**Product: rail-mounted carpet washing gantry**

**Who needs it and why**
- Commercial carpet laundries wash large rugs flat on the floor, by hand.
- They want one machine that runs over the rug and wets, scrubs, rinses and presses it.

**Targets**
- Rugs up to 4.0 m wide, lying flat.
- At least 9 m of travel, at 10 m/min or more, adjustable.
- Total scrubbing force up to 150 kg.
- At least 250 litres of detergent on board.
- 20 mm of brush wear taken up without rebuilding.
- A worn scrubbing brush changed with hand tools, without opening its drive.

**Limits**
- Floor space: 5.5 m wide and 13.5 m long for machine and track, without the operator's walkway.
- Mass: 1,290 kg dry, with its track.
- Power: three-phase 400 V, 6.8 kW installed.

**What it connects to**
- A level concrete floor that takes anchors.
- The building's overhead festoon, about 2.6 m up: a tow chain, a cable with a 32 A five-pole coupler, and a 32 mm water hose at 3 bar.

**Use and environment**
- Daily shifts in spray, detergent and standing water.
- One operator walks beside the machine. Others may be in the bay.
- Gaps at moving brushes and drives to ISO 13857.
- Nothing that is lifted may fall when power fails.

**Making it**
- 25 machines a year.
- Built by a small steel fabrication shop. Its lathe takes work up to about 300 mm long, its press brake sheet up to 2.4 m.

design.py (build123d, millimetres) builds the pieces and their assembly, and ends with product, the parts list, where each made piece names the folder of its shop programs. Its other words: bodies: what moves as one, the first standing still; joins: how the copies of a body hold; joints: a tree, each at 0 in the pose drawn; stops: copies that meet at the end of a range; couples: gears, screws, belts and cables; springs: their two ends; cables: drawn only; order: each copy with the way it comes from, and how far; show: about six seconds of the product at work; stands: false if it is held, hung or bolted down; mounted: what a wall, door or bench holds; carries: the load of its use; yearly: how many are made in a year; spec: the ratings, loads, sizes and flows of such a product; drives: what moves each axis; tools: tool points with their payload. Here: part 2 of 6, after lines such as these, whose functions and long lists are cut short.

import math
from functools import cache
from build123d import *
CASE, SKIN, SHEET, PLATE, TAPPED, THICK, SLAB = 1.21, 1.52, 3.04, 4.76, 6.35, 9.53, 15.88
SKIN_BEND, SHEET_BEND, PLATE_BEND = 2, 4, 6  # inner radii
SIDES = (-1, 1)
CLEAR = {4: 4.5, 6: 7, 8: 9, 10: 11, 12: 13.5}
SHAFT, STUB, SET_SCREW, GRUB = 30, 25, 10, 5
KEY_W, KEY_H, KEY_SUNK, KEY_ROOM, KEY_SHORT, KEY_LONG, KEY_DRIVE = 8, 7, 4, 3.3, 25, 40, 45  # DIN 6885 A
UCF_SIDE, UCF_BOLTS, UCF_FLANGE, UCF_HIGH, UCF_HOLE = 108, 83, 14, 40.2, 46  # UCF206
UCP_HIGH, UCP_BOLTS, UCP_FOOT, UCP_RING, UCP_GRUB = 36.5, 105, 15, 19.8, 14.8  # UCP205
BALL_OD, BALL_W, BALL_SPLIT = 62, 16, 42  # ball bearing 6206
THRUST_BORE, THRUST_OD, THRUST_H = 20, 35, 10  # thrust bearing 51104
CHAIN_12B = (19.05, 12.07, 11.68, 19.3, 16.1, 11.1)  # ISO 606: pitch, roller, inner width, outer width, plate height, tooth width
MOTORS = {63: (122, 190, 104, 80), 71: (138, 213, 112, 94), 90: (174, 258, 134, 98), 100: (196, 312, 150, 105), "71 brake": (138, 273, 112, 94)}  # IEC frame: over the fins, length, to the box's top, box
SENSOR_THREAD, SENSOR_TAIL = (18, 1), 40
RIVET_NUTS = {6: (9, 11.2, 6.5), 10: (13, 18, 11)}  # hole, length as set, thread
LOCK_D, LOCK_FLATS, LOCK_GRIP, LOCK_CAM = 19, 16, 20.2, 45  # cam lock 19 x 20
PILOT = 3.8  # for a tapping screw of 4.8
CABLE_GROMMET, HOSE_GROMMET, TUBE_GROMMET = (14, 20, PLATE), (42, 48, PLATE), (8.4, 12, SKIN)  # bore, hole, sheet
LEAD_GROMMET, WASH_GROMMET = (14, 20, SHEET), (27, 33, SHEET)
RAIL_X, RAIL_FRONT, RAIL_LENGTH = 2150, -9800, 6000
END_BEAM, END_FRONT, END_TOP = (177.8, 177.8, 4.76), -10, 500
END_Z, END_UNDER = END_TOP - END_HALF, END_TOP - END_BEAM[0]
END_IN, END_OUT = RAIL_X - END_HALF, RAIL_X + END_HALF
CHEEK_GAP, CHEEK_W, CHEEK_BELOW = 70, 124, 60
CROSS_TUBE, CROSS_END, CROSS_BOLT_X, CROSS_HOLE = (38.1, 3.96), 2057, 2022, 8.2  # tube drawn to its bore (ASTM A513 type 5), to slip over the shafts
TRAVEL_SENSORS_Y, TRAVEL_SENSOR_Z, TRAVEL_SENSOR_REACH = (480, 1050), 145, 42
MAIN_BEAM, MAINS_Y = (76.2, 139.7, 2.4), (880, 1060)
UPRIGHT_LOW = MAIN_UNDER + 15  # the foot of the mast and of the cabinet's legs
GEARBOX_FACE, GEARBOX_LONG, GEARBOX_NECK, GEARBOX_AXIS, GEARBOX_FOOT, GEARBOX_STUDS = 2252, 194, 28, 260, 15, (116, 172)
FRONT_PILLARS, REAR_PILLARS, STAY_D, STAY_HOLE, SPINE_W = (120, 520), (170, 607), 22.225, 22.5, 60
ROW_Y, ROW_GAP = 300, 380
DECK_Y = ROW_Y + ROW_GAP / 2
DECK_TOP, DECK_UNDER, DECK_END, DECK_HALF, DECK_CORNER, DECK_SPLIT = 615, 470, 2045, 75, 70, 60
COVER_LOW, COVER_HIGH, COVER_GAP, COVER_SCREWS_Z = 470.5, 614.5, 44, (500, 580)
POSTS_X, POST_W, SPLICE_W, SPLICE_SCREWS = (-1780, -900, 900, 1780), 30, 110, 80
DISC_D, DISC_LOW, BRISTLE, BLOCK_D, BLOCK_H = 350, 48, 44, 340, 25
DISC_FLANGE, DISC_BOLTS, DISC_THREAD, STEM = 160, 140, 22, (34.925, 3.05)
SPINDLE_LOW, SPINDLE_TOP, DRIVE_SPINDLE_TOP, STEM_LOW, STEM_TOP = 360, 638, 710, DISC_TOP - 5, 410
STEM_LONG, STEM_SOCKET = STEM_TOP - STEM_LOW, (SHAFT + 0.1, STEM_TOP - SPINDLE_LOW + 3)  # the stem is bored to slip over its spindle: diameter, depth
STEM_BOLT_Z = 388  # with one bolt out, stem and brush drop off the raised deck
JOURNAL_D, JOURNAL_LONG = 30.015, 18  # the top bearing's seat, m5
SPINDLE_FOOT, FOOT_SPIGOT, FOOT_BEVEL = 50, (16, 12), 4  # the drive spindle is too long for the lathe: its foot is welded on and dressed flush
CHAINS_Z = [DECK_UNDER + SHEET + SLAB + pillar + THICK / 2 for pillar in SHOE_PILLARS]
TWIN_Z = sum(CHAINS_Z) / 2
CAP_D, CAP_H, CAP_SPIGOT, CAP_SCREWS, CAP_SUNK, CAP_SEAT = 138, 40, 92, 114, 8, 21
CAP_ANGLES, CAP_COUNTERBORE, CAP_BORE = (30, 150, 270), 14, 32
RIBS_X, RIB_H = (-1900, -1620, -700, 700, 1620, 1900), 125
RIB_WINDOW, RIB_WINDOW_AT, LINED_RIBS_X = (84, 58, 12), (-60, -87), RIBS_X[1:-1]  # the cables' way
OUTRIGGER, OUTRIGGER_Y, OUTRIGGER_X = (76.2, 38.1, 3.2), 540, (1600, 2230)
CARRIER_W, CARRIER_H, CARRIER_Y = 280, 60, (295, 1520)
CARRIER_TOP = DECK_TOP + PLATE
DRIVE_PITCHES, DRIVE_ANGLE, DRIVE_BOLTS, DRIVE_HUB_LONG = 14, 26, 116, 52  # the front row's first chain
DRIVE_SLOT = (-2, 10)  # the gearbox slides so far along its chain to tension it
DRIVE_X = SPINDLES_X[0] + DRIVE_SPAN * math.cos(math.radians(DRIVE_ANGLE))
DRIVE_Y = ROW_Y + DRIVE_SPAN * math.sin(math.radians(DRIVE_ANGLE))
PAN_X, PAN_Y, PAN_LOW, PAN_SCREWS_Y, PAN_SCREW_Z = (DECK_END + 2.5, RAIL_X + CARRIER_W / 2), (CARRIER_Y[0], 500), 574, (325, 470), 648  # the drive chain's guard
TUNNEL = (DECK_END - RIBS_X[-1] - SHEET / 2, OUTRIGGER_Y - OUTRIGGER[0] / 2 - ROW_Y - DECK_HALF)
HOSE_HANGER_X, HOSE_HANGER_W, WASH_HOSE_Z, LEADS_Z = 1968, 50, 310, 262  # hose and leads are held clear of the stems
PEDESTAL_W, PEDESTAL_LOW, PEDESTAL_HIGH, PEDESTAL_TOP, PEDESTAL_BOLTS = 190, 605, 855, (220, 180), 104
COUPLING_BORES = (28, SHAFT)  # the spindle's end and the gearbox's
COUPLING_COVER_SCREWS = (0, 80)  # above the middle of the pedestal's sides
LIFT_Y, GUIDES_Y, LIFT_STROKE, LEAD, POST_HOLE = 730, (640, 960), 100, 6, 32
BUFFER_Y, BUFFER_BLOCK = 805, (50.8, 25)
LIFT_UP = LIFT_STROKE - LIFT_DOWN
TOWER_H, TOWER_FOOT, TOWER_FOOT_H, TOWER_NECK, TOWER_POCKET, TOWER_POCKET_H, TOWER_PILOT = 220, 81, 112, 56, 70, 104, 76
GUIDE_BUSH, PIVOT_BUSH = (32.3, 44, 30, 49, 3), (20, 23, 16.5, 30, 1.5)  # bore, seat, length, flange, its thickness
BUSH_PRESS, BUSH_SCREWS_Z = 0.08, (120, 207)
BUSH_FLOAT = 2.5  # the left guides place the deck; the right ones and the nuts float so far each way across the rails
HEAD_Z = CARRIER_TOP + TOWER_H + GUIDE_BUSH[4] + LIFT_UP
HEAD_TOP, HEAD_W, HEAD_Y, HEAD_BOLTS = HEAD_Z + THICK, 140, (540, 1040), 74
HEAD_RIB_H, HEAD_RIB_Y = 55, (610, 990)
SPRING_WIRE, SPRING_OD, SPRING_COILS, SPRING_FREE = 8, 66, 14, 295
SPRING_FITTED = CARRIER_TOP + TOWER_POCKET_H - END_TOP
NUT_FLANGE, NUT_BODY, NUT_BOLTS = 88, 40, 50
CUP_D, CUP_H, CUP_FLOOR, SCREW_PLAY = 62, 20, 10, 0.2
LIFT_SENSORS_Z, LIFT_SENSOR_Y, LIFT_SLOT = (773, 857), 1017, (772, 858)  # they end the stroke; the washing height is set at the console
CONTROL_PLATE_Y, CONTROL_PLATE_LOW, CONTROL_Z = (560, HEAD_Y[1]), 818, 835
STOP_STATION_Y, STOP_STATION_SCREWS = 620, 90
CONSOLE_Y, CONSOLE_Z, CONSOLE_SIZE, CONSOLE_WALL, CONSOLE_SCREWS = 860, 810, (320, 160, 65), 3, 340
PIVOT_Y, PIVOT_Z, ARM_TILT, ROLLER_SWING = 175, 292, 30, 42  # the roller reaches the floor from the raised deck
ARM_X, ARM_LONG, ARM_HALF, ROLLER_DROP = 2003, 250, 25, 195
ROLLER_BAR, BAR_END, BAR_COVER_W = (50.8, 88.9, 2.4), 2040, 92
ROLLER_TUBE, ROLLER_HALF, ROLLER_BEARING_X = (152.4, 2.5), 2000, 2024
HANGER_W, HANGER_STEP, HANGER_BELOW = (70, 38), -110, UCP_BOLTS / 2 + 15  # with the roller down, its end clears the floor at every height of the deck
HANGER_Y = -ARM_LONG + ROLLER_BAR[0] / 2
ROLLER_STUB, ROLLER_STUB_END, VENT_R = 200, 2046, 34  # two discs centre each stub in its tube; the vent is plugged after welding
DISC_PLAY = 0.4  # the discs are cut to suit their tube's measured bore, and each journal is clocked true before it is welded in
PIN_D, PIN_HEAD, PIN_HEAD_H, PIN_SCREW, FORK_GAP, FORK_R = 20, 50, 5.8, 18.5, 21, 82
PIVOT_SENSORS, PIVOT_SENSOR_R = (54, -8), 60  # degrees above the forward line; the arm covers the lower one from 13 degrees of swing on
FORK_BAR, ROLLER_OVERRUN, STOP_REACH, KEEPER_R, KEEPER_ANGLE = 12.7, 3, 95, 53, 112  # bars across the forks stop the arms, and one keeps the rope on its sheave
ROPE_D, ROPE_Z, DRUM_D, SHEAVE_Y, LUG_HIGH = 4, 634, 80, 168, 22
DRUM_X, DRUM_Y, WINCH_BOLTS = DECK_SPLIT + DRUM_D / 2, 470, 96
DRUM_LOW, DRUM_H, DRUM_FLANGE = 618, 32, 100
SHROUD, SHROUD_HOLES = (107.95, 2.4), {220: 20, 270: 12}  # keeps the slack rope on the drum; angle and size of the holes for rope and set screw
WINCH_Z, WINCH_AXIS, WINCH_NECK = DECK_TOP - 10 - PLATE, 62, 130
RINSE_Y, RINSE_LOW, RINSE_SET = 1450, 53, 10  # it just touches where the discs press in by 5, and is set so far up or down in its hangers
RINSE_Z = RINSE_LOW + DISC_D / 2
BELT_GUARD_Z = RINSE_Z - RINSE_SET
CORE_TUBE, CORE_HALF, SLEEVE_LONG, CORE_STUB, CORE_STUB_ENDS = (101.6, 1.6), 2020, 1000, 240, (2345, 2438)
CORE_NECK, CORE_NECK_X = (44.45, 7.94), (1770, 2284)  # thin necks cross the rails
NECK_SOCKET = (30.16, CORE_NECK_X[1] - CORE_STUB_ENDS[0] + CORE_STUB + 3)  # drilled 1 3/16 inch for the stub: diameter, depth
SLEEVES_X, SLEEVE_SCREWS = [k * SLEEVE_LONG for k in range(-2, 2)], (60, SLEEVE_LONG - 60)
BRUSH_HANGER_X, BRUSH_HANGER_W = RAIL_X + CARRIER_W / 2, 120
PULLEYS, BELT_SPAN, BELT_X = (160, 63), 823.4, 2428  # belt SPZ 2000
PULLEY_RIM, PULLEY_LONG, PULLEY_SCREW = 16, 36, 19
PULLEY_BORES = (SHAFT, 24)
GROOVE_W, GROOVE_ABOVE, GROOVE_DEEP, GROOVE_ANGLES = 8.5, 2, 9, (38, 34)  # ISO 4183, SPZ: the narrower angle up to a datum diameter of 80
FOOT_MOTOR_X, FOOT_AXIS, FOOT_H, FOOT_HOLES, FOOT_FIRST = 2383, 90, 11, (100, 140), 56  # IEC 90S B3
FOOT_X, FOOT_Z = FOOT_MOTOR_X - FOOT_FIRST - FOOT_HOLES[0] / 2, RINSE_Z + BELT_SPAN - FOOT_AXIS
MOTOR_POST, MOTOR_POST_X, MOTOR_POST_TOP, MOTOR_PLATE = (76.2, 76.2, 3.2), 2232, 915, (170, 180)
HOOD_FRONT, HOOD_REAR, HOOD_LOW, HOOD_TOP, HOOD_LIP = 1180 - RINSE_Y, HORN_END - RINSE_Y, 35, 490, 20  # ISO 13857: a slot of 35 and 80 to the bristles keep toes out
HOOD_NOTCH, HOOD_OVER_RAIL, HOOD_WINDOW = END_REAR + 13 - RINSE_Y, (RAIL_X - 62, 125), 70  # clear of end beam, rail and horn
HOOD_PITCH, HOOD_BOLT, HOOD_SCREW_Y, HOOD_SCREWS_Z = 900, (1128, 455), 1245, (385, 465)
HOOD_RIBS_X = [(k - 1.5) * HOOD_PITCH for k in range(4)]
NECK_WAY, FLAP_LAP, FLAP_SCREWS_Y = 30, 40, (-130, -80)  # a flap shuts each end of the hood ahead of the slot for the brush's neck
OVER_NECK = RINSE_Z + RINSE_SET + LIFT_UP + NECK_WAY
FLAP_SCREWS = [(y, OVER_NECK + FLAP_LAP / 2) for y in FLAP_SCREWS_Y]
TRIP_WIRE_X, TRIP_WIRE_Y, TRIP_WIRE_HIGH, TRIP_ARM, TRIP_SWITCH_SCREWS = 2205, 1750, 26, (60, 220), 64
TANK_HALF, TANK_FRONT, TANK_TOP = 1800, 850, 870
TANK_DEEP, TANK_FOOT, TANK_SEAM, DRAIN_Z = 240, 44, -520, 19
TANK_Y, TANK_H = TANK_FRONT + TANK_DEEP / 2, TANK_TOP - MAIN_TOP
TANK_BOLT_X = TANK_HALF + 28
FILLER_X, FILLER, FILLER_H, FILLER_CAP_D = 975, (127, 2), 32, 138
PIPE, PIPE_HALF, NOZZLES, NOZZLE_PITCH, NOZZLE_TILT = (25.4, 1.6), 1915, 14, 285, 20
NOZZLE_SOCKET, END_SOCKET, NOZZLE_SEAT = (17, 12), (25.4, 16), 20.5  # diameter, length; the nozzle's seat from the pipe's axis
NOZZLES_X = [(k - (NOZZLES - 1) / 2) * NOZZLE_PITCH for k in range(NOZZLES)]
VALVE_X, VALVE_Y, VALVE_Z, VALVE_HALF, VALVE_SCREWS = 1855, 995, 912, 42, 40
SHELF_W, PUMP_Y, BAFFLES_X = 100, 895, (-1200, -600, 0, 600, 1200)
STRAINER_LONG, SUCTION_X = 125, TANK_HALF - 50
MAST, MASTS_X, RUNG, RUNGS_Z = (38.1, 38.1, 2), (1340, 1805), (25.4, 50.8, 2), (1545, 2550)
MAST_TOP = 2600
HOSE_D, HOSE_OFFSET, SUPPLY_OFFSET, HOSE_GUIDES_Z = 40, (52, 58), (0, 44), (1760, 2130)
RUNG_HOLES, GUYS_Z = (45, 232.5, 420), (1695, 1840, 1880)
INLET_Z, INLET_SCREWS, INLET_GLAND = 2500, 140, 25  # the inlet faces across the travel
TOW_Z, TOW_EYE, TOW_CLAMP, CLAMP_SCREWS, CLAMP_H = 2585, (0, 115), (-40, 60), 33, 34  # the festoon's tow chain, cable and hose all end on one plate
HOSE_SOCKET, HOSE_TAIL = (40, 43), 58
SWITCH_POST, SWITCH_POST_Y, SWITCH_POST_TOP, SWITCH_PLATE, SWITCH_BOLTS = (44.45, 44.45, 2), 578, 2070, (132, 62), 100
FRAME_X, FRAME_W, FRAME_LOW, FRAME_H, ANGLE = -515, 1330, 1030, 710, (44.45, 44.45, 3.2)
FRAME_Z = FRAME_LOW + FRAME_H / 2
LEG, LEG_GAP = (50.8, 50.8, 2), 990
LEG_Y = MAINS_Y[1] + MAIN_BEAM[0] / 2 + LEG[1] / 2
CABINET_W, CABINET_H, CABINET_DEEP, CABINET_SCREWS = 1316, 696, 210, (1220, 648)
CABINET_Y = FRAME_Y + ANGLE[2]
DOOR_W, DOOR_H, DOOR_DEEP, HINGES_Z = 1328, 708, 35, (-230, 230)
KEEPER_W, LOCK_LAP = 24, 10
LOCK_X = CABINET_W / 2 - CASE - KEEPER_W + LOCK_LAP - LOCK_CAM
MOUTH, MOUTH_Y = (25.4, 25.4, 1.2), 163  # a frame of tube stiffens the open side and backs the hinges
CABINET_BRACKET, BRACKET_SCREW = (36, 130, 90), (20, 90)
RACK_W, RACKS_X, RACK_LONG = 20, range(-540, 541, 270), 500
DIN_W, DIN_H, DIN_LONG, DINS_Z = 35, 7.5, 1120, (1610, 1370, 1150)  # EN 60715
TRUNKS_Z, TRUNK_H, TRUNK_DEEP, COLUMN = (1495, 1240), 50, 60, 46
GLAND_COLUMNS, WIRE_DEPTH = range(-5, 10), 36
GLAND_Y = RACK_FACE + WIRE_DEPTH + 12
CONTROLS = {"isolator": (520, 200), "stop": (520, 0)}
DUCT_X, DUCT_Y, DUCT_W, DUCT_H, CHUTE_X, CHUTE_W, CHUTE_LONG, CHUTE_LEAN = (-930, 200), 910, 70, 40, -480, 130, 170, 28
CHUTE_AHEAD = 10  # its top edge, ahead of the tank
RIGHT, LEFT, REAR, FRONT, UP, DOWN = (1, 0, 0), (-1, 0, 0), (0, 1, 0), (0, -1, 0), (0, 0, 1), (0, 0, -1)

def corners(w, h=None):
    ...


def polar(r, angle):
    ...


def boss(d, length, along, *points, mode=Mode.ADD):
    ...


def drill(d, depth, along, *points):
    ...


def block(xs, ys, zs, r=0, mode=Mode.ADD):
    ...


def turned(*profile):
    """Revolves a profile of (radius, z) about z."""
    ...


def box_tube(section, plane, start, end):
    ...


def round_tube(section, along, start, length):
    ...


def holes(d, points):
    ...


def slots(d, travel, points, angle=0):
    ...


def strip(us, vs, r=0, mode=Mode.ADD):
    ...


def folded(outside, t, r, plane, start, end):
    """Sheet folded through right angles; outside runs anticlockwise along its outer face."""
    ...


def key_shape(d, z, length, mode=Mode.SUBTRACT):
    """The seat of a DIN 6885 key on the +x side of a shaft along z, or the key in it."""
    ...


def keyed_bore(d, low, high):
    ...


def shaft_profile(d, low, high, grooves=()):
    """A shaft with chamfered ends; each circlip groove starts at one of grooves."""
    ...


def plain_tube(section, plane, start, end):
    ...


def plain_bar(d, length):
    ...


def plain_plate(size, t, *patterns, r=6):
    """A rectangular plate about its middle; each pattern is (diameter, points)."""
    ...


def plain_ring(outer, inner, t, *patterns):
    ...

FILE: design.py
def cover_post(wide, columns):
    with BuildPart() as post:
        with BuildSketch(Plane.XZ):
            strip((-wide / 2, wide / 2), (SHEET, DECK_TOP - DECK_UNDER - SHEET))
            holes(6, [(x, z - DECK_UNDER) for x in columns for z in COVER_SCREWS_Z])
        extrude(amount=-TAPPED)
    return post.part


@cache
def make_cover_post():
    return cover_post(POST_W, [0])


@cache
def make_splice_post():
    return cover_post(SPLICE_W, [side * SPLICE_SCREWS / 2 for side in SIDES])


@cache
def make_deck_gusset():
    high, web, chain = DECK_TOP - DECK_UNDER - SHEET, DECK_HALF - SHEET, CHAINS_Z[1] - DECK_UNDER - 16
    with BuildPart() as gusset:  # ties the flanges over the roller's forks and under the pedestal
        with BuildSketch(Plane.YZ):
            Polygon((-66, SHEET), (web - 8, SHEET), (web, SHEET + 8), (web, chain), (-26, chain), (-26, high), (-66, high), align=None)
        extrude(amount=SHEET / 2, both=True)
    return gusset.part


@cache
def make_bearing_pad():
    return plain_plate((UCF_SIDE + 5, UCF_SIDE + 5), THICK, (10, corners(UCF_BOLTS)), (88, [(0, 0)]), r=15)


@cache
def make_cap_ring():
    """Welded under the deck beam's top flange, clear of the upper chains, and then tapped together with it."""
    return plain_ring(CAP_D - 4, CAP_SPIGOT + 2, TAPPED, (8, [polar(CAP_SCREWS / 2, a) for a in CAP_ANGLES]))


@cache
def make_deck_rib():
    half, notch = ROW_GAP / 2 - DECK_HALF, OUTRIGGER_Y - DECK_Y
    with BuildPart() as rib:
        with BuildSketch(Plane.YZ):
            strip((-half, half), (-10 - RIB_H, -10))
            strip((notch - OUTRIGGER[0] / 2 - 0.3, notch + OUTRIGGER[0] / 2 + 0.3), (-OUTRIGGER[1], 0), 5, Mode.SUBTRACT)
            with Locations(RIB_WINDOW_AT):
                RectangleRounded(*RIB_WINDOW, mode=Mode.SUBTRACT)
        extrude(amount=SHEET / 2, both=True)
    return rib.part


@cache
def make_outrigger():
    half = (OUTRIGGER_X[1] - OUTRIGGER_X[0]) / 2
    return plain_tube(OUTRIGGER, Plane.YZ, -half, half)


def carrier(driven):
    half = CARRIER_W / 2
    gearbox = Vector(DRIVE_X - RAIL_X, DRIVE_Y) + Vector(polar(sum(DRIVE_SLOT) / 2, DRIVE_ANGLE))
    with BuildPart() as channel:
        folded([(CARRIER_H, half), (0, half), (0, -half), (CARRIER_H, -half)], PLATE, PLATE_BEND, Plane.ZX, *CARRIER_Y)
        drill(TOWER_PILOT + 0.4, PLATE, UP, *[(0, y, 0) for y in GUIDES_Y])
        drill(NUT_BODY + 2 * BUSH_FLOAT + 1, PLATE, UP, (0, LIFT_Y, 0))
        drill(130, PLATE, UP, (0, 1110, 0), (0, 1290, 0))  # drains
        with BuildSketch():
            with Locations(*[(u, LIFT_Y + v) for u, v in corners(NUT_BOLTS)]):
                SlotCenterToCenter(2 * BUSH_FLOAT, CLEAR[8])
            for d, points in ((110.4, [(0, 0)]), (CLEAR[10], corners(DRIVE_BOLTS))) if driven else ():
                with Locations(*[gearbox + Vector(point) for point in points]):
                    SlotCenterToCenter(DRIVE_SLOT[1] - DRIVE_SLOT[0], d, rotation=DRIVE_ANGLE)
        extrude(amount=PLATE, mode=Mode.SUBTRACT)
        if driven:
            drill(RIVET_NUTS[6][0], PLATE, LEFT, *[(half, y, PAN_SCREW_Z - DECK_TOP) for y in PAN_SCREWS_Y])
    return channel.part


@cache
def make_carrier_rib():
    with BuildPart() as rib:  # its cut corners pass the bends and let water out
        with BuildSketch(Plane.XZ) as outline:
            Rectangle(CARRIER_W - 2 * PLATE, CARRIER_H - PLATE, align=(Align.CENTER, Align.MIN))
            chamfer(outline.vertices().group_by(Axis.Y)[0], 12)
        extrude(amount=PLATE / 2, both=True)
    return rib.part


def make_left_carrier():
    return carrier(False)


def make_right_carrier():
    return carrier(True)


@cache
def make_buffer_block():
    return plain_bar(*BUFFER_BLOCK)


def make_drive_chain_pan():
    half, high = (PAN_Y[1] - PAN_Y[0]) / 2, DECK_TOP - 1 - PAN_LOW
    with BuildPart() as pan:
        folded([(-half, high), (-half, 0), (half, 0), (half, high)], SKIN, SKIN_BEND, Plane.YZ, PAN_X[0] - PAN_X[1], 0)
    return pan.part


def make_pan_end():
    with BuildPart() as end:
        with BuildSketch(Plane.YZ):
            strip([y - sum(PAN_Y) / 2 for y in PAN_Y], (0, PAN_SCREW_Z + 18 - PAN_LOW), SKIN + SKIN_BEND)
            holes(CLEAR[6], [(y - sum(PAN_Y) / 2, PAN_SCREW_Z - PAN_LOW) for y in PAN_SCREWS_Y])
        extrude(amount=SHEET)
    return end.part


@cache
def make_chain_tunnel_plate():
    return plain_plate(TUNNEL, SKIN, r=2)


@cache
def make_hose_hanger():
    with BuildPart() as hanger:
        with BuildSketch():
            strip((LEADS_Z - 20 - DECK_UNDER, 45), (-HOSE_HANGER_W / 2, HOSE_HANGER_W / 2), 10)
            holes(WASH_GROMMET[1], [(WASH_HOSE_Z - DECK_UNDER, 0)])
            holes(LEAD_GROMMET[1], [(LEADS_Z - DECK_UNDER, 0)])
        extrude(amount=SHEET)
    return hanger.part


SPINDLE_LONG, DRIVE_SPINDLE_LONG = SPINDLE_TOP - SPINDLE_LOW, DRIVE_SPINDLE_TOP - SPINDLE_LOW
SPINDLE_KEYS = [(TWIN_Z - SPINDLE_LOW, KEY_LONG), (DRIVE_SPINDLE_LONG - DRIVE_HUB_LONG / 2, KEY_DRIVE)]


def spindle_profile():
    seat = SPINDLE_LONG - JOURNAL_LONG
    return [*shaft_profile(SHAFT, 0, seat)[:4], (JOURNAL_D / 2, seat), *shaft_profile(JOURNAL_D, seat, SPINDLE_LONG)[3:]]


@cache
def make_spindle():
    with BuildPart() as shaft:
        turned(*spindle_profile())
        drill(CROSS_HOLE, SHAFT, REAR, (0, -SHAFT / 2, STEM_BOLT_Z - SPINDLE_LOW))
        key_shape(SHAFT, *SPINDLE_KEYS[0])
    return shaft.part


def drive_spindle_profile():
    foot = [(0, SPINDLE_FOOT), (SHAFT / 2 - FOOT_BEVEL, SPINDLE_FOOT), (SHAFT / 2, SPINDLE_FOOT + FOOT_BEVEL)]
    return foot + spindle_profile()[3:-1] + shaft_profile(COUPLING_BORES[0], SPINDLE_LONG, DRIVE_SPINDLE_LONG)[3:]


def make_drive_spindle():
    with BuildPart() as shaft:
        turned(*drive_spindle_profile())
        drill(FOOT_SPIGOT[0], FOOT_SPIGOT[1] + 1, UP, (0, 0, SPINDLE_FOOT))
        key_shape(SHAFT, *SPINDLE_KEYS[0])
        key_shape(COUPLING_BORES[0], *SPINDLE_KEYS[1])
    return shaft.part


def spindle_foot_profile():
    spigot = shaft_profile(FOOT_SPIGOT[0] - 0.05, SPINDLE_FOOT, SPINDLE_FOOT + FOOT_SPIGOT[1])[3:]
    return [*shaft_profile(SHAFT, 0, SPINDLE_FOOT)[:3], (SHAFT / 2, SPINDLE_FOOT - FOOT_BEVEL), (SHAFT / 2 - FOOT_BEVEL, SPINDLE_FOOT), (spigot[0][0], SPINDLE_FOOT), *spigot]


def make_spindle_foot():
    with BuildPart() as foot:
        turned(*spindle_foot_profile())
        drill(CROSS_HOLE, SHAFT, REAR, (0, -SHAFT / 2, STEM_BOLT_Z - SPINDLE_LOW))
    return foot.part


@cache
def make_spindle_stem():
    with BuildPart() as stem:
        round_tube(STEM, UP, (0, 0, 0), STEM_LONG)
        drill(*STEM_SOCKET, DOWN, (0, 0, STEM_LONG))
        drill(CROSS_HOLE, STEM[0], REAR, (0, -STEM[0] / 2, STEM_BOLT_Z - STEM_LOW))
    return stem.part


@cache
def make_spindle_flange():
    return plain_ring(DISC_FLANGE, STEM[0] + 0.2, PLATE, (CLEAR[8], [polar(DISC_BOLTS / 2, a) for a in range(0, 360, 90)]))


@cache
def make_thrust_sleeve():
    with BuildPart() as sleeve:
        round_tube(CROSS_TUBE, UP, (0, 0, 0), DECK_TOP + CAP_SEAT - BALL_W - CHAINS_Z[1] - CHAIN_12B[5] / 2)
    return sleeve.part


def cap_profile(bore):
    rim, spigot, seat = CAP_D / 2, CAP_SPIGOT / 2, (BALL_OD - 0.03) / 2
    inside = [(bore / 2, CAP_SEAT + 8), (seat - 4, CAP_SEAT + 8), (seat - 4, CAP_SEAT), (seat, CAP_SEAT), (seat, -2), (seat + 1, -3)]
    return [*inside, (spigot - 0.5, -3), (spigot, -2.5), (spigot, 0), (rim, 0), (rim, CAP_H - 4), (rim - 4, CAP_H), (bore / 2, CAP_H)]


def bearing_cap(bore):
    screws = [(*polar(CAP_SCREWS / 2, a), CAP_H) for a in CAP_ANGLES]
    with BuildPart() as cap:
        turned(*cap_profile(bore))
        drill(CLEAR[8], CAP_H, DOWN, *screws)
        drill(CAP_COUNTERBORE, CAP_SUNK, DOWN, *screws)
    return cap.part


@cache
def make_bearing_cap():
    return bearing_cap(0)


def make_open_bearing_cap():
    return bearing_cap(CAP_BORE)


def make_pedestal_front():
    return plain_plate((PEDESTAL_W, PEDESTAL_HIGH - PEDESTAL_LOW), PLATE, r=2)


@cache
def make_pedestal_side():
    return plain_plate((PEDESTAL_HIGH - DECK_TOP, 2 * DECK_HALF - 10), PLATE, (6, [(z, 0) for z in COUPLING_COVER_SCREWS]), r=2)


def make_pedestal_top():
    return plain_plate(PEDESTAL_TOP, THICK, (CLEAR[10], corners(PEDESTAL_BOLTS)), (110.4, [(0, 0)]))


def make_coupling_cover():
    half, high = PEDESTAL_W / 2 + SKIN, (PEDESTAL_HIGH - DECK_TOP) / 2 - 2
    with BuildPart() as cover:
        folded([(half, -20), (half, DECK_HALF), (-half, DECK_HALF), (-half, -20)], SKIN, SKIN_BEND, Plane.XY, -high, high)
        drill(CLEAR[6], 2 * half, RIGHT, *[(-half, -5, z) for z in COUPLING_COVER_SCREWS])
    return cover.part


# Brush lift


def tower_profile():
    pocket, seat, foot, neck = TOWER_POCKET / 2, GUIDE_BUSH[1] / 2, TOWER_FOOT / 2, TOWER_NECK / 2
    pilot = [(pocket, -4), (TOWER_PILOT / 2, -4), (TOWER_PILOT / 2, 0)]
    outside = [*pilot, (foot, 0), (foot, TOWER_FOOT_H - 1), (foot - 1, TOWER_FOOT_H), (neck, TOWER_FOOT_H), (neck, TOWER_H - 1), (neck - 1, TOWER_H)]
    return [*outside, (seat + 0.5, TOWER_H), (seat, TOWER_H - 0.5), (seat, TOWER_POCKET_H + 0.5), (seat + 0.5, TOWER_POCKET_H), (pocket, TOWER_POCKET_H)]


@cache
def make_guide_tower():
    with BuildPart() as tower:
        turned(*tower_profile())
        drill(6, TOWER_NECK / 2, FRONT, *[(0, 0, z) for z in BUSH_SCREWS_Z])
    return tower.part


def bush_profile(bore, seat, long, flange, t):
    seat += BUSH_PRESS
    return [(bore / 2, t - long), (seat / 2 - 0.5, t - long), (seat / 2, t - long + 1), (seat / 2, 0), (flange / 2, 0), (flange / 2, t), (bore / 2, t)]


@cache
def make_guide_bush():
    with BuildPart() as bush:
        turned(*bush_profile(*GUIDE_BUSH))
    return bush.part


@cache
def make_floating_bush():
    with BuildPart() as bush:
        turned(*bush_profile(*GUIDE_BUSH))
        with BuildSketch():
            SlotCenterToCenter(2 * BUSH_FLOAT, GUIDE_BUSH[0] + 0.2)
        extrude(amount=GUIDE_BUSH[2], both=True, mode=Mode.SUBTRACT)
    return bush.part


GUIDE_D, GUIDE_LONG = 31.75, HEAD_Z - END_UNDER - END_BEAM[2]


@cache
def make_guide_post():
    with BuildPart() as post:
        turned(*shaft_profile(GUIDE_D, 0, GUIDE_LONG))
        drill(12, 38, UP, (0, 0, 0))
        drill(12, 38, DOWN, (0, 0, GUIDE_LONG))
    return post.part


@cache
def make_spring_seat():
    return plain_ring(SPRING_OD - 2 * SPRING_WIRE - 1, GUIDE_D + 2.25, TAPPED)


@cache
def make_deck_spring():
    with BuildPart() as spring:
        round_tube((SPRING_OD, SPRING_WIRE), UP, (0, 0, 0), SPRING_FITTED)
    return spring.part


@cache
def make_lift_head():
    with BuildPart() as head:
        with BuildSketch():
            strip((-HEAD_W / 2, HEAD_W / 2), [y - LIFT_Y for y in HEAD_Y], 8)
            holes(CLEAR[12], [(0, y - LIFT_Y) for y in GUIDES_Y])
            holes(70.4, [(0, 0)])
            holes(CLEAR[8], corners(HEAD_BOLTS))
            holes(10, [(side * SWITCH_BOLTS / 2, SWITCH_POST_Y - LIFT_Y) for side in SIDES])
            holes(12, [(18 - HEAD_W / 2, GUIDES_Y[1] - LIFT_Y)])  # for the mast's guy ropes
        extrude(amount=THICK)
    return head.part


@cache
def make_head_rib():
    with BuildPart() as rib:
        with BuildSketch(Plane.YZ):
            strip([y - LIFT_Y for y in HEAD_RIB_Y], (-HEAD_RIB_H, 0), 6)
        extrude(amount=PLATE / 2, both=True)
    return rib.part


CONTROL_SCREWS_Y = [y + end * gap / 2 for y, gap in ((STOP_STATION_Y, STOP_STATION_SCREWS), (CONSOLE_Y, CONSOLE_SCREWS)) for end in SIDES]


@cache
def make_control_plate():
    with BuildPart() as plate:  # the head's outer rib; the console fits on either side of the machine
        with BuildSketch(Plane.YZ):
            strip([y - LIFT_Y for y in CONTROL_PLATE_Y], (CONTROL_PLATE_LOW - HEAD_TOP, 0), 6)
            holes(6, [(y - LIFT_Y, CONTROL_Z - HEAD_TOP) for y in CONTROL_SCREWS_Y])
        extrude(amount=TAPPED / 2, both=True)
    return plate.part


@cache
def make_lift_switch_bracket():
    with BuildPart() as bracket:
        with BuildSketch(Plane.XZ):
            strip((-22, 22), (LIFT_SLOT[0] - 22 - HEAD_Z, 0), 2)
            with Locations((0, sum(LIFT_SLOT) / 2 - HEAD_Z)):
                SlotCenterToCenter(LIFT_SLOT[1] - LIFT_SLOT[0], SENSOR_THREAD[0] + 0.5, rotation=90, mode=Mode.SUBTRACT)
        extrude(amount=PLATE)
    return bracket.part


@cache
def make_travel_switch_bracket():
    with BuildPart() as bracket:
        folded([(-TRAVEL_SENSOR_REACH, END_UNDER - TRAVEL_SENSOR_Z), (-TRAVEL_SENSOR_REACH, -PLATE), (22, -PLATE)], PLATE, PLATE_BEND, Plane.XZ, -22, 22)
        drill(SENSOR_THREAD[0] + 0.5, PLATE, DOWN, (0, 0, 0))
    return bracket.part


def cup_profile():
    rim, seat, relief = CUP_D / 2, THRUST_OD / 2 + 0.25, THRUST_BORE / 2 + 1.5
    return [(relief, 0), (rim, 0), (rim, CUP_H - 1), (rim - 1, CUP_H), (seat + 0.5, CUP_H), (seat, CUP_H - 0.5), (seat, CUP_FLOOR), (relief, CUP_FLOOR)]


@cache
def make_thrust_cup():
    with BuildPart() as cup:
        turned(*cup_profile())
    return cup.part


# Roller and its frame


def make_roller_tube():
    with BuildPart() as tube:
        round_tube(ROLLER_TUBE, RIGHT, (-ROLLER_HALF, 0, 0), 2 * ROLLER_HALF)
    return tube.part


@cache
def make_roller_disc():
    return plain_ring(ROLLER_TUBE[0] - 2 * ROLLER_TUBE[1] - DISC_PLAY, STUB + 0.2, TAPPED, (6, [(VENT_R, 0)]))


@cache
def make_roller_stub():
    with BuildPart() as stub:
        turned(*shaft_profile(STUB, -ROLLER_STUB, 0))
    return stub.part


BAR_SCREWS_X = (BAR_END + SHEET - BAR_COVER_W + 18, BAR_END + SHEET - 18)


def make_roller_bar():
    with BuildPart() as bar:
        box_tube(ROLLER_BAR, Plane.YZ, -BAR_END, BAR_END)
        drill(RIVET_NUTS[6][0], ROLLER_BAR[2], DOWN, *[(side * x, 0, ROLLER_BAR[1] / 2) for side in SIDES for x in BAR_SCREWS_X])
    return bar.part


@cache
def make_bar_end_plate():
    return plain_plate((ROLLER_BAR[1] - 3, ROLLER_BAR[0] - 3), SHEET, r=5)


@cache
def make_bar_end_cover():
    front, top = -ROLLER_BAR[0] / 2 - SKIN, ROLLER_BAR[1] / 2 + SKIN
    with BuildPart() as cover:
        folded([(20, top), (front, top), (front, -top)], SKIN, SKIN_BEND, Plane.YZ, -BAR_COVER_W / 2, BAR_COVER_W / 2)
        drill(CLEAR[6], SKIN, DOWN, *[(x - sum(BAR_SCREWS_X) / 2, 0, top) for x in BAR_SCREWS_X])
    return cover.part


@cache
def make_roller_hanger():
    foot, low = ROLLER_BEARING_X - ARM_X, -ROLLER_DROP - HANGER_BELOW
    edge = foot + HANGER_W[1] / 2
    inner, beside = edge - HANGER_W[0], edge - HANGER_W[1]
    with BuildPart() as hanger:  # it steps outward to pass the roller's end
        with BuildSketch(Plane.XZ) as outline:
            Polygon((edge, 32), (inner, 32), (inner, HANGER_STEP), (beside, HANGER_STEP), (beside, low), (edge, low), align=None)
            fillet(outline.vertices(), 6)
            holes(10, [(foot, end * UCP_BOLTS / 2 - ROLLER_DROP) for end in SIDES])
        extrude(amount=THICK / 2, both=True)
    return hanger.part


@cache
def make_roller_arm():
    root = HANGER_Y + THICK
    with BuildPart() as arm:
        with BuildSketch(Plane.YZ):
            Circle(ARM_HALF)
            Polygon((0, ARM_HALF), (root, ARM_HALF), (root, -110), (root + 15, -110), (-110, -ARM_HALF), (0, -ARM_HALF), align=None)
            holes(PIVOT_BUSH[1], [(0, 0)])
        extrude(amount=SLAB / 2, both=True)
    return arm.part


ARM_STOP = Vector(-STOP_REACH, ARM_HALF + FORK_BAR / 2).rotate(Axis.Z, -ARM_TILT - ROLLER_OVERRUN)
ROPE_KEEPER = Vector(polar(KEEPER_R, KEEPER_ANGLE))


def bar_lobe(point, wide):
    """A lobe from the pin out to the hole for a fork bar."""
    SlotCenterPoint(point / 2, point, wide)
    holes(FORK_BAR + 0.2, [point])


@cache
def make_fork_bar():
    return plain_bar(FORK_BAR, FORK_GAP + 2 * TAPPED)


@cache
def make_pivot_fork():
    top = DECK_UNDER - PIVOT_Z
    with BuildPart() as fork:
        with BuildSketch(Plane.YZ):
            Circle(FORK_R)
            Polygon(polar(FORK_R - 2, -30), (ROW_Y + 62 - PIVOT_Y, top), (ROW_Y - 55 - PIVOT_Y, top), polar(FORK_R - 2, 110), align=None)
            bar_lobe(ARM_STOP, 40)
            holes(PIN_D, [(0, 0)])
            holes(6, [(0, -PIN_SCREW)])
            holes(SENSOR_THREAD[0], [polar(PIVOT_SENSOR_R, 180 - a) for a in PIVOT_SENSORS])
        extrude(amount=TAPPED / 2, both=True)
    return fork.part


PIN_GRIP = FORK_GAP + 2 * TAPPED + 0.5


def pin_profile():
    shank = shaft_profile(PIN_D - 0.06, 0, PIN_GRIP + 6, [PIN_GRIP])[3:]
    return [(0, -PIN_HEAD_H), (PIN_HEAD / 2, -PIN_HEAD_H), (PIN_HEAD / 2, 0), (shank[0][0], 0), *shank]


@cache
def make_pivot_pin():
    with BuildPart() as pin:
        turned(*pin_profile())
        drill(CLEAR[6], PIN_HEAD_H, DOWN, (-PIN_SCREW, 0, 0))
    return pin.part


def make_rope_lug():
    front = -ROLLER_BAR[0] / 2
    with BuildPart() as lug:  # it runs on down the bar's front
        with BuildSketch(Plane.YZ):
            Polygon((17, 0), (17, LUG_HIGH), (-17, LUG_HIGH), (front - 10, 4), (front - 10, -ROLLER_BAR[1]), (front, -ROLLER_BAR[1]), (front, 0), align=None)
            with Locations((0, LUG_HIGH)):
                Circle(17)
            holes(14, [(0, LUG_HIGH)])
        extrude(amount=PLATE / 2, both=True)
    return lug.part


@cache
def make_sheave_cheek():
    root = ROW_Y - DECK_HALF - SHEAVE_Y
    with BuildPart() as cheek:
        with BuildSketch(Plane.YZ):
            Circle(26)
            Polygon(polar(25, 215), (root - 12, -95), (root, -95), (root, 12), polar(25, 80), align=None)
            bar_lobe(ROPE_KEEPER, 28)
            holes(PIN_D, [(0, 0)])
            holes(6, [(0, -PIN_SCREW)])
        extrude(amount=TAPPED / 2, both=True)
    return cheek.part


def sheave_profile():
    half, root = FORK_GAP / 2 - 0.5, DRUM_D / 2 - ROPE_D / 2
    upper = [(root, 2.25), (root + 7, 5), (root + 7, half), (PIN_D / 2 + 0.6, half), (PIN_D / 2 + 0.1, half - 0.5)]
    return [*[(r, -z) for r, z in upper[::-1]], *upper]


def make_rope_sheave():
    with BuildPart() as sheave:
        turned(*sheave_profile())
    return sheave.part


def drum_profile():
    half, root = DRUM_H / 2, DRUM_D / 2 - ROPE_D / 2
    upper = [(root, half - 6), (DRUM_FLANGE / 2, half - 5), (DRUM_FLANGE / 2, half - 1), (DRUM_FLANGE / 2 - 1, half), (STUB / 2 + 0.5, half), (STUB / 2, half - 0.5)]
    return [*[(r, -z) for r, z in upper[::-1]], *upper]


def make_rope_drum():
    with BuildPart() as drum:
        turned(*drum_profile())
        keyed_bore(STUB, -DRUM_H / 2, DRUM_H / 2)
        drill(6, DRUM_D / 2, FRONT, (0, 0, 0))
        drill(5, 7, DOWN, (0, DRUM_D / 2 + 3, DRUM_H / 2))  # the rope's end, with its ferrule
    return drum.part


def make_drum_shroud():
    low = WINCH_Z + PLATE - ROPE_Z
    with BuildPart() as shroud:
        round_tube(SHROUD, UP, (0, 0, low), DRUM_H / 2 - low)
        for angle, d in SHROUD_HOLES.items():
            drill(d, SHROUD[0], (*polar(1, angle), 0), (0, 0, 0))
    return shroud.part


def make_winch_shelf():
    with BuildPart() as shelf:
        with BuildSketch():
            strip((-80, 80), (ROW_Y + DECK_HALF - DRUM_Y, ROW_Y + ROW_GAP - DECK_HALF - DRUM_Y))
            holes(40, [(0, 0)])
            holes(CLEAR[8], corners(WINCH_BOLTS))
        extrude(amount=PLATE)
    return shelf.part

# Rinsing brush


def make_brush_core():
    with BuildPart() as tube:
        round_tube(CORE_TUBE, RIGHT, (-CORE_HALF, 0, 0), 2 * CORE_HALF)
        drill(PILOT, CORE_TUBE[0] / 2, UP, *[(x + u, 0, 0) for x in SLEEVES_X for u in SLEEVE_SCREWS])
    return tube.part


@cache
def make_core_disc():
    return plain_ring(CORE_TUBE[0] - 2 * CORE_TUBE[1] - DISC_PLAY, CORE_NECK[0] + 0.2, THICK, (6, [(VENT_R, 0)]))


@cache
def make_core_neck():
    length = CORE_NECK_X[1] - CORE_NECK_X[0]
    with BuildPart() as neck:
        round_tube(CORE_NECK, UP, (0, 0, 0), length)
        drill(*NECK_SOCKET, DOWN, (0, 0, length))
    return neck.part


CORE_KEYS = [(-20, KEY_SHORT)]


@cache
def make_core_stub():
    with BuildPart() as stub:
        turned(*shaft_profile(SHAFT, -CORE_STUB, 0))
        key_shape(SHAFT, *CORE_KEYS[0])
    return stub.part


@cache
def make_brush_hanger():
    top = DECK_TOP + CARRIER_H - 8 - RINSE_Z
    with BuildPart() as hanger:
        with BuildSketch(Plane.YZ):
            strip((-BRUSH_HANGER_W / 2, BRUSH_HANGER_W / 2), (-CHEEK_BELOW - RINSE_SET, top), 8)
            slots(SHAFT + 6, 2 * RINSE_SET, [(0, 0)], 90)
            strip((0, BRUSH_HANGER_W), (-SHAFT / 2 - 1, SHAFT / 2 + 1), mode=Mode.SUBTRACT)  # the brush slides in from the rear
            strip((-25, 25), (REAR_PILLARS[0] + 25, top - 90), 24, Mode.SUBTRACT)
            slots(CLEAR[10], 2 * RINSE_SET, corners(UCF_BOLTS), 90)
        extrude(amount=THICK / 2, both=True)
    return hanger.part


def hood_length(start, end):
    """The hood is folded in five lengths, which are welded together on its ribs."""
    section = [(HOOD_REAR - HOOD_LIP, HOOD_LOW), (HOOD_REAR, HOOD_LOW), (HOOD_REAR, HOOD_TOP), (HOOD_FRONT, HOOD_TOP), (HOOD_FRONT, HOOD_TOP - HOOD_LIP)]
    folded(section, SKIN, SKIN_BEND, Plane.YZ, start, end)


@cache
def make_middle_brush_hood():
    with BuildPart() as hood:
        hood_length(0, HOOD_PITCH)
    return hood.part


def brush_hood(side):
    end, wall = side * END_OUT, (HOOD_REAR - HOOD_LIP, HOOD_REAR)
    with BuildPart() as hood:
        hood_length(*sorted((side * HOOD_RIBS_X[-1], end)))
        block((side * (END_IN - 6), end), (HOOD_FRONT, HOOD_NOTCH), (HOOD_LOW, HOOD_TOP), mode=Mode.SUBTRACT)
        block((side * HOOD_OVER_RAIL[0], end), wall, (HOOD_LOW, HOOD_OVER_RAIL[1]), mode=Mode.SUBTRACT)
        with Locations((side * RAIL_X, HOOD_REAR, END_Z)):
            Box(HOOD_WINDOW, HOOD_LIP, HOOD_WINDOW, mode=Mode.SUBTRACT)
    return hood.part


def make_left_brush_hood():
    return brush_hood(-1)


def make_right_brush_hood():
    return brush_hood(1)


@cache
def make_hood_rib():
    rear, top, low, (y, z) = HOOD_REAR - SKIN, HOOD_TOP - SKIN, HOOD_LOW + SKIN, (HOOD_BOLT[0] - RINSE_Y, HOOD_BOLT[1])
    nose = [(HOOD_FRONT + 6, top), (HOOD_FRONT + 6, z + 13), (y - 16, z + 13), (y - 16, z - 15)]
    highest = RINSE_Z + RINSE_SET + LIFT_UP
    with BuildPart() as rib:
        with BuildSketch(Plane.YZ):
            Polygon((0, z - 15), (0, low), (rear - 5, low), (rear, low + 5), (rear, top - 5), (rear - 5, top), *nose, align=None)
            slots(DISC_D + 14, highest, [(0, highest / 2)], 90)
            holes(CLEAR[8], [(y, z)])
        extrude(amount=SHEET / 2, both=True)
    return rib.part


@cache
def make_hood_tab():
    with BuildPart() as tab:
        with BuildSketch(Plane.YZ):
            strip((MAINS_Y[1] + MAIN_BEAM[0] / 2 - HOOD_BOLT[0], 16), (-14, 18), 2)
            holes(8, [(0, 0)])
        extrude(amount=-TAPPED)
    return tab.part


@cache
def make_hood_end():
    y, tongue = HOOD_SCREW_Y - RINSE_Y, HOOD_SCREWS_Z[0] - 20
    with BuildPart() as end:  # open to the front, so that the hood slides off over the brush's neck
        with BuildSketch(Plane.YZ) as outline:
            steps = [(y - 20, tongue), (HOOD_NOTCH, tongue), (HOOD_NOTCH, OVER_NECK), (NECK_WAY, OVER_NECK), (NECK_WAY, HOOD_OVER_RAIL[1])]
            Polygon(*steps, (HOOD_REAR, HOOD_OVER_RAIL[1]), (HOOD_REAR, HOOD_TOP), (y - 20, HOOD_TOP), align=None)
            fillet(outline.vertices(), SKIN + SKIN_BEND)
            holes(CLEAR[6], [(y, z) for z in HOOD_SCREWS_Z])
            holes(RIVET_NUTS[6][0], FLAP_SCREWS)
        extrude(amount=SHEET / 2, both=True)
    return end.part


@cache
def make_hood_flap():
    with BuildPart() as flap:
        with BuildSketch(Plane.YZ):
            strip((HOOD_NOTCH, -NECK_WAY), (HOOD_OVER_RAIL[1], OVER_NECK + FLAP_LAP), 6)
            holes(CLEAR[6], FLAP_SCREWS)
        extrude(amount=SHEET / 2, both=True)
    return flap.part


@cache
def make_trip_wire_arm():
    with BuildPart() as arm:
        with BuildSketch():
            strip((-TRIP_ARM[0] / 2, TRIP_ARM[0] / 2), (45 - TRIP_ARM[1], 45), 12)
            holes(CLEAR[12], [(0, 0)])
            holes(CLEAR[6], [(0, end * TRIP_SWITCH_SCREWS / 2) for end in SIDES])
        extrude(amount=SHEET)
    return arm.part


def make_motor_post():
    with BuildPart() as post:  # the guard's upper stay passes both walls
        box_tube(MOTOR_POST, Plane.XY, 0, MOTOR_POST_TOP - CARRIER_TOP)
        for side in SIDES:
            drill(STAY_HOLE, MOTOR_POST[2], (-side, 0, 0), (side * MOTOR_POST[0] / 2, 0, BELT_GUARD_Z + REAR_PILLARS[1] - CARRIER_TOP))
    return post.part


def make_motor_plate():
    return plain_plate((MOTOR_PLATE[0] + 10, MOTOR_PLATE[1]), THICK, (8, corners(*FOOT_HOLES)), (12, [(MOTOR_POST_X - FOOT_X, 0)]))


def groove_slope(index):
    return math.tan(math.radians(GROOVE_ANGLES[index] / 2))


def groove_half(index, above):
    """Half the width of a pulley's SPZ groove, so far above its datum line."""
    return GROOVE_W / 2 + above * groove_slope(index)


def pulley_profile(index):
    r, bore, half = PULLEYS[index] / 2, PULLEY_BORES[index] / 2, PULLEY_RIM / 2
    rim, root, hub, end = r + GROOVE_ABOVE, r - GROOVE_DEEP, bore + 12, PULLEY_LONG - half
    mouth, floor = groove_half(index, GROOVE_ABOVE), groove_half(index, -GROOVE_DEEP)
    groove = [(rim, -mouth), (root, -floor), (root, floor), (rim, mouth)]
    return [(bore, 0.5 - half), (bore + 0.5, -half), (rim, -half), *groove, (rim, half), (hub, half), (hub, end - 1), (hub - 1, end), (bore + 0.5, end), (bore, end - 0.5)]


def pulley(index):
    with BuildPart() as wheel:
        turned(*pulley_profile(index))
        keyed_bore(PULLEY_BORES[index], -PULLEY_RIM, PULLEY_LONG)
        drill(6, PULLEY_BORES[index] / 2 + 12, FRONT, (0, 0, PULLEY_SCREW))
    return wheel.part


def make_brush_pulley():
    return pulley(0)


def make_motor_pulley():
    return pulley(1)


# Tank, pipes and ducts


def tank_shell(start, end, filler=False):
    y, z = TANK_DEEP / 2, TANK_H / 2
    with BuildPart() as shell:  # in two lengths that fit the press brake
        folded([(y, z), (-y, z), (-y, SKIN - z)], SKIN, SKIN_BEND, Plane.YZ, start, end)
        if filler:
            drill(FILLER[0] - 8, SKIN, DOWN, (FILLER_X, 0, z))
            drill(TUBE_GROMMET[1], SKIN, DOWN, (SUCTION_X, PUMP_Y - TANK_Y, z))  # suction tube and vent
    return shell.part


@cache
def make_short_tank_shell():
    return tank_shell(-TANK_HALF, TANK_SEAM)


def make_long_tank_shell():
    return tank_shell(TANK_SEAM, TANK_HALF)


def make_filler_shell():
    return tank_shell(TANK_SEAM, TANK_HALF, filler=True)


@cache
def make_tank_end():
    with BuildPart() as end:
        folded([(0, TANK_H + 3), (0, 0), (TANK_FOOT, 0)], SKIN, SKIN_BEND, Plane.XZ, -TANK_DEEP / 2 - 3, TANK_DEEP / 2 + 3)
        drill(CLEAR[6] + 1, SKIN, UP, *[(TANK_BOLT_X - TANK_HALF, y - TANK_Y, 0) for y in MAINS_Y])
        drill(18, SKIN, RIGHT, (0, 0, DRAIN_Z))  # drain
    return end.part


@cache
def make_tank_baffle():
    with BuildPart() as baffle:
        with BuildSketch(Plane.YZ) as outline:
            Rectangle(TANK_DEEP - 2 * SKIN, TANK_H - 2 * SKIN)
            chamfer(outline.vertices(), 25)
            holes(130, [(0, -85), (0, 85)])
        extrude(amount=SKIN)
    return baffle.part


def make_filler_neck():
    with BuildPart() as neck:
        round_tube(FILLER, UP, (0, 0, 0), FILLER_H)
    return neck.part


def filler_cap_profile():
    rim, bore = FILLER_CAP_D / 2, FILLER[0] / 2 + 0.3
    return [(0, 0), (bore, 0), (bore, -27), (bore + 1, -28), (rim, -28), (rim, 4), (rim - 2, 6), (0, 6)]


def make_filler_cap():
    with BuildPart() as cap:
        turned(*filler_cap_profile())
    return cap.part


def make_valve_shelf():
    with BuildPart() as shelf:
        with BuildSketch():
            strip((TANK_HALF + SKIN - VALVE_X, TANK_HALF + SHELF_W - VALVE_X), (-TANK_DEEP / 2, TANK_DEEP / 2), 2)
            holes(CLEAR[6], [(side * VALVE_SCREWS / 2, y - TANK_Y) for side in SIDES for y in (VALVE_Y, PUMP_Y)])
        extrude(amount=-SHEET)
    return shelf.part


@cache
def make_spray_pipe():
    half = PIPE_HALF - END_SOCKET[1]
    with BuildPart() as pipe:
        round_tube(PIPE, RIGHT, (-half, 0, 0), 2 * half)
        drill(NOZZLE_SOCKET[0], PIPE[0] / 2, DOWN, *[(x, 0, 0) for x in NOZZLES_X])
    return pipe.part


def make_cable_duct():
    with BuildPart() as duct:  # open to the rear
        folded([(DUCT_W, DUCT_H), (0, DUCT_H), (0, 0)], SKIN, SKIN_BEND, Plane.YZ, DUCT_X[0] - CHUTE_X, DUCT_X[1] - CHUTE_X)
        block((-CHUTE_W / 2 + 5, CHUTE_W / 2 - 5), (0, SKIN), (0, DUCT_H - 10), mode=Mode.SUBTRACT)
    return duct.part


def make_cable_chute():
    half = CHUTE_W / 2
    lean = Rot(-CHUTE_LEAN, 0, 0).inverse()
    with BuildPart() as chute:  # its sides are notched to sit on the tank's edge
        folded([(-half, 75), (-half, 0), (half, 0), (half, 75)], SKIN, SKIN_BEND, Plane.XY, -CHUTE_LONG, 0)
        with Locations(lean * Pos(0, CHUTE_AHEAD, -DUCT_H)):
            Box(2 * CHUTE_W, CHUTE_LONG, 2 * CHUTE_LONG, align=(Align.CENTER, Align.MIN, Align.MAX), mode=Mode.SUBTRACT)
    return chute.part


# Mast and post


def make_left_mast_upright():
    with BuildPart() as upright:
        box_tube(MAST, Plane.XY, 0, MAST_TOP - UPRIGHT_LOW)
        drill(RIVET_NUTS[6][0], MAST[2], RIGHT, *[(-MAST[0] / 2, 0, INLET_Z - UPRIGHT_LOW + end * INLET_SCREWS / 2) for end in SIDES])
    return upright.part


def make_right_mast_upright():
    return plain_tube(MAST, Plane.XY, 0, MAST_TOP - UPRIGHT_LOW)


@cache
def make_mast_rung():
    with BuildPart() as rung:
        box_tube(RUNG, Plane.YZ, MAST[0] / 2, MASTS_X[1] - MASTS_X[0] - MAST[0] / 2)
        drill(CLEAR[10], RUNG[2], REAR, *[(x, -RUNG[0] / 2, 0) for x in RUNG_HOLES])
    return rung.part


@cache
def make_hose_guide():
    with BuildPart() as guide:
        with BuildSketch():
            strip((-18, HOSE_OFFSET[0]), (MAST[1] / 2, 64), 3)
            with Locations(HOSE_OFFSET):
                Circle(HOSE_D / 2 + 12)
            holes(HOSE_GROMMET[1], [HOSE_OFFSET])
            holes(CABLE_GROMMET[1], [SUPPLY_OFFSET])
        extrude(amount=PLATE)
    return guide.part


def make_tow_plate():
    with BuildPart() as plate:
        with BuildSketch():
            strip((TOW_CLAMP[0] - 30, HOSE_OFFSET[0] + 32), (MAST[1] / 2, HOSE_OFFSET[1] + 32), 6)
            strip((-20, 20), (HOSE_OFFSET[1], TOW_EYE[1] + 20), 18)
            holes(16, [TOW_EYE])
            holes(HOSE_SOCKET[0] + 0.3, [HOSE_OFFSET])
            holes(6, [(TOW_CLAMP[0] + side * CLAMP_SCREWS / 2, TOW_CLAMP[1]) for side in SIDES])
        extrude(amount=TAPPED)
    return plate.part


def make_switch_post():
    return plain_tube(SWITCH_POST, Plane.XY, 0, SWITCH_POST_TOP - HEAD_TOP - THICK)


def make_post_foot():
    return plain_plate(SWITCH_PLATE, THICK, (CLEAR[10], [(side * SWITCH_BOLTS / 2, 0) for side in SIDES]))


def make_post_top():
    return plain_plate(SWITCH_PLATE, TAPPED, (6, [(side * SWITCH_BOLTS / 2, 0) for side in SIDES]), (8, [(0, 0)]))


# Cabinet: its shell is drawn about the middle of its back wall


@cache
def make_cabinet_leg():
    return plain_tube(LEG, Plane.XY, 0, FRAME_LOW - UPRIGHT_LOW)


@cache
def make_cabinet_bracket():
    wide, long, high = CABINET_BRACKET
    with BuildPart() as bracket:  # takes the cabinet's overhang straight into its leg
        folded([(wide, 0), (0, 0), (0, -high)], SHEET, SHEET_BEND, Plane.XZ, -long, 0)
        with BuildSketch(Plane.YZ):
            Polygon((15, -high), (long, -high), (long, -25), align=None)
        extrude(amount=SHEET, mode=Mode.SUBTRACT)
        drill(CLEAR[6] + 1, SHEET, DOWN, (*BRACKET_SCREW, 0))
    return bracket.part


def frame_angle(length):
    w, h, wall = ANGLE
    with BuildPart() as angle:
        with BuildSketch(Plane.YZ):
            Polygon((0, 0), (w, 0), (w, wall), (wall, wall), (wall, h), (0, h), align=None)
        extrude(amount=length / 2, both=True)
        for side in SIDES:
            split(bisect_by=Plane((side * length / 2, 0, 0), z_dir=(-side, 0, -1)))
        if length == FRAME_W:
            drill(CLEAR[6] + 1, wall, REAR, *[(side * CABINET_SCREWS[0] / 2, 0, (FRAME_H - CABINET_SCREWS[1]) / 2) for side in SIDES])
    return angle.part


@cache
def make_long_frame_angle():
    return frame_angle(FRAME_W)


@cache
def make_short_frame_angle():
    return frame_angle(FRAME_H)


def make_cabinet_shell():
    z, x = CABINET_H / 2, CABINET_W / 2 - CASE
    with BuildPart() as shell:
        folded([(CABINET_DEEP, z), (0, z), (0, -z), (CABINET_DEEP, -z)], CASE, SKIN_BEND, Plane.YZ, -x, x)
        drill(CLEAR[6], CASE, REAR, *[(u, 0, v) for u, v in corners(*CABINET_SCREWS)])
        drill(20.4, CASE, UP, *[(k * COLUMN, GLAND_Y - CABINET_Y, -z) for k in GLAND_COLUMNS])
        drill(CLEAR[6], CASE, UP, *[(side * LEG_GAP / 2, LEG_Y + LEG[1] / 2 + BRACKET_SCREW[1] - CABINET_Y, -z) for side in SIDES])
    return shell.part


@cache
def make_cabinet_side():
    return plain_plate((CABINET_H, CABINET_DEEP), CASE, r=CASE + SKIN_BEND)


@cache
def make_mouth_rail():
    return plain_tube(MOUTH, Plane.YZ, CASE - CABINET_W / 2, CABINET_W / 2 - CASE)


@cache
def make_mouth_stile():
    half = CABINET_H / 2 - CASE - MOUTH[1]
    return plain_tube(MOUTH, Plane.XY, -half, half)


def make_cabinet_door():
    z, x = DOOR_H / 2, DOOR_W / 2 - SKIN
    with BuildPart() as door:  # its rim laps over the cabinet and sheds water past the seal
        folded([(-DOOR_DEEP, -z), (0, -z), (0, z), (-DOOR_DEEP, z)], SKIN, SKIN_BEND, Plane.YZ, -x, x)
        drill(22.4, SKIN, FRONT, *[(u, 0, v) for u, v in CONTROLS.values()])
        for v in HINGES_Z:
            with BuildSketch(Plane.XZ):
                with Locations((-LOCK_X, v)):
                    Circle(LOCK_D / 2 + 0.1)
                    Rectangle(2 * LOCK_D, LOCK_FLATS + 0.2, mode=Mode.INTERSECT)
            extrude(amount=SKIN, mode=Mode.SUBTRACT)
    return door.part


@cache
def make_door_side():
    return plain_plate((DOOR_H, DOOR_DEEP), SKIN, r=SKIN + SKIN_BEND)


@cache
def make_door_keeper():
    with BuildPart() as keeper:
        folded([(KEEPER_W, SHEET), (0, SHEET), (0, -20)], SHEET, SHEET_BEND, Plane.XY, -20, 20)
    return keeper.part


@cache
def make_rack_upright():
    return plain_plate((RACK_LONG, RACK_W), THICK, (6, [(z - FRAME_Z, 0) for z in (*DINS_Z, *TRUNKS_Z)]))


# Bought drives, by their outsides


def motor_gland(frame):
    """Where a cable enters the terminal box from +y."""
    fins, _, top, box = MOTORS[frame]
    return Vector((top + fins / 2) / 2 - 4, box / 2 + 18, -0.25 * fins - 0.55 * box)


def motor_body(frame):
    """An IEC motor behind the plane z = 0, with its terminal box toward +x."""
    fins, long, top, box = MOTORS[frame]
    front, back, gland = -0.25 * fins, 0.42 * fins - long, motor_gland(frame)
    with BuildSketch(Plane.XY.offset(back)) as ribs:
        Circle(0.43 * fins)
        with PolarLocations(0.445 * fins, 28):
            Rectangle(0.09 * fins, 0.025 * fins)
    extrude(ribs.sketch, amount=front - back)
    turned((0, front), (0.48 * fins, front), (0.48 * fins, front + 10), (0.34 * fins, -10), (0.4 * fins, -10), (0.4 * fins, 0), (0, 0))
    turned((0, -long), (0.4 * fins, -long), (0.47 * fins, 4 - long), (fins / 2, 14 - long), (fins / 2, back), (0, back))
    with BuildSketch(Plane.XY.offset(-long)) as grille:
        for share in (0.36, 0.27, 0.18):
            Circle(share * fins)
            Circle((share - 0.05) * fins, mode=Mode.SUBTRACT)
        with PolarLocations(0, 2, 45, 180):
            Rectangle(fins, 0.04 * fins, mode=Mode.SUBTRACT)
    extrude(grille.sketch, amount=4, mode=Mode.SUBTRACT)
    block((0.3 * fins, top - 10), (-box / 2, box / 2), (gland.Z - box / 2, gland.Z + box / 2))
    block((top - 12, top), (-box / 2 - 2, box / 2 + 2), (gland.Z - box / 2 - 2, gland.Z + box / 2 + 2), 4)
    boss(7, 2, RIGHT, *[(top, u, gland.Z + v) for u, v in corners(box - 16)])
    boss(22, 2 * gland.Y, FRONT, gland)


def flange_motor(frame):
    with BuildPart() as motor:
        motor_body(frame)
    return motor.part


@cache
def make_small_motor():
    return flange_motor(71)


@cache
def make_brake_motor():
    return flange_motor("71 brake")


@cache
def make_brush_motor():
    return flange_motor(100)


def make_winch_motor():
    return flange_motor(63)


def make_rinsing_motor():
    with BuildPart() as motor:
        motor_body(90)
        along = (-FOOT_FIRST + 15, -FOOT_FIRST - FOOT_HOLES[0] - 15)
        for side in SIDES:
            block((-FOOT_AXIS, FOOT_H - FOOT_AXIS), (side * 38, side * 86), along)
            block((-FOOT_AXIS, -50), (side * 38, side * 50), along)
        drill(10, FOOT_H, RIGHT, *[(-FOOT_AXIS, v, u + FOOT_X - FOOT_MOTOR_X) for u, v in corners(*FOOT_HOLES)])
        drill(PULLEY_BORES[1] + 0.1, 200, DOWN, (0, 0, 0))
    return motor.part


def output_shaft(d, low, high, key_z, key=KEY_SHORT):
    with BuildPart() as shaft:
        turned(*shaft_profile(d, low, high))
        key_shape(d, key_z, key, Mode.ADD)
    return shaft.part


def make_rinsing_motor_shaft():
    return output_shaft(PULLEY_BORES[1], -200, 50, 33)


@cache
def make_travel_gearbox():
    middle = RAIL_X - GEARBOX_FACE
    with BuildPart() as case:  # the output is its z axis, and +x is up
        block((-174, 76), (-70, 70), (-GEARBOX_LONG, 0), 22)
        for x in (-160, -55):
            block((x - 6, x + 6), (-76, 76), (-GEARBOX_LONG + 6, -6), 3)
        block((-150, -68), (-74, 74), (-150, -44), 3)  # inspection covers
        block((-GEARBOX_AXIS, -170), (-52, 52), (middle - 72, middle + 72))
        block((-GEARBOX_AXIS, GEARBOX_FOOT - GEARBOX_AXIS), (-102, 102), (middle - 90, middle + 90), 3)
        boss(150, GEARBOX_NECK + 22, UP, (0, 0, -GEARBOX_LONG - GEARBOX_NECK))
        boss(84, 8, UP, (0, 0, 0))
        boss(18, 10, RIGHT, (76, 0, middle))  # breather
        drill(SHAFT + 0.1, 128, DOWN, (0, 0, 8))
        drill(14, GEARBOX_FOOT, RIGHT, *[(-GEARBOX_AXIS, v, middle + u) for u, v in corners(*GEARBOX_STUDS)])
    return case.part
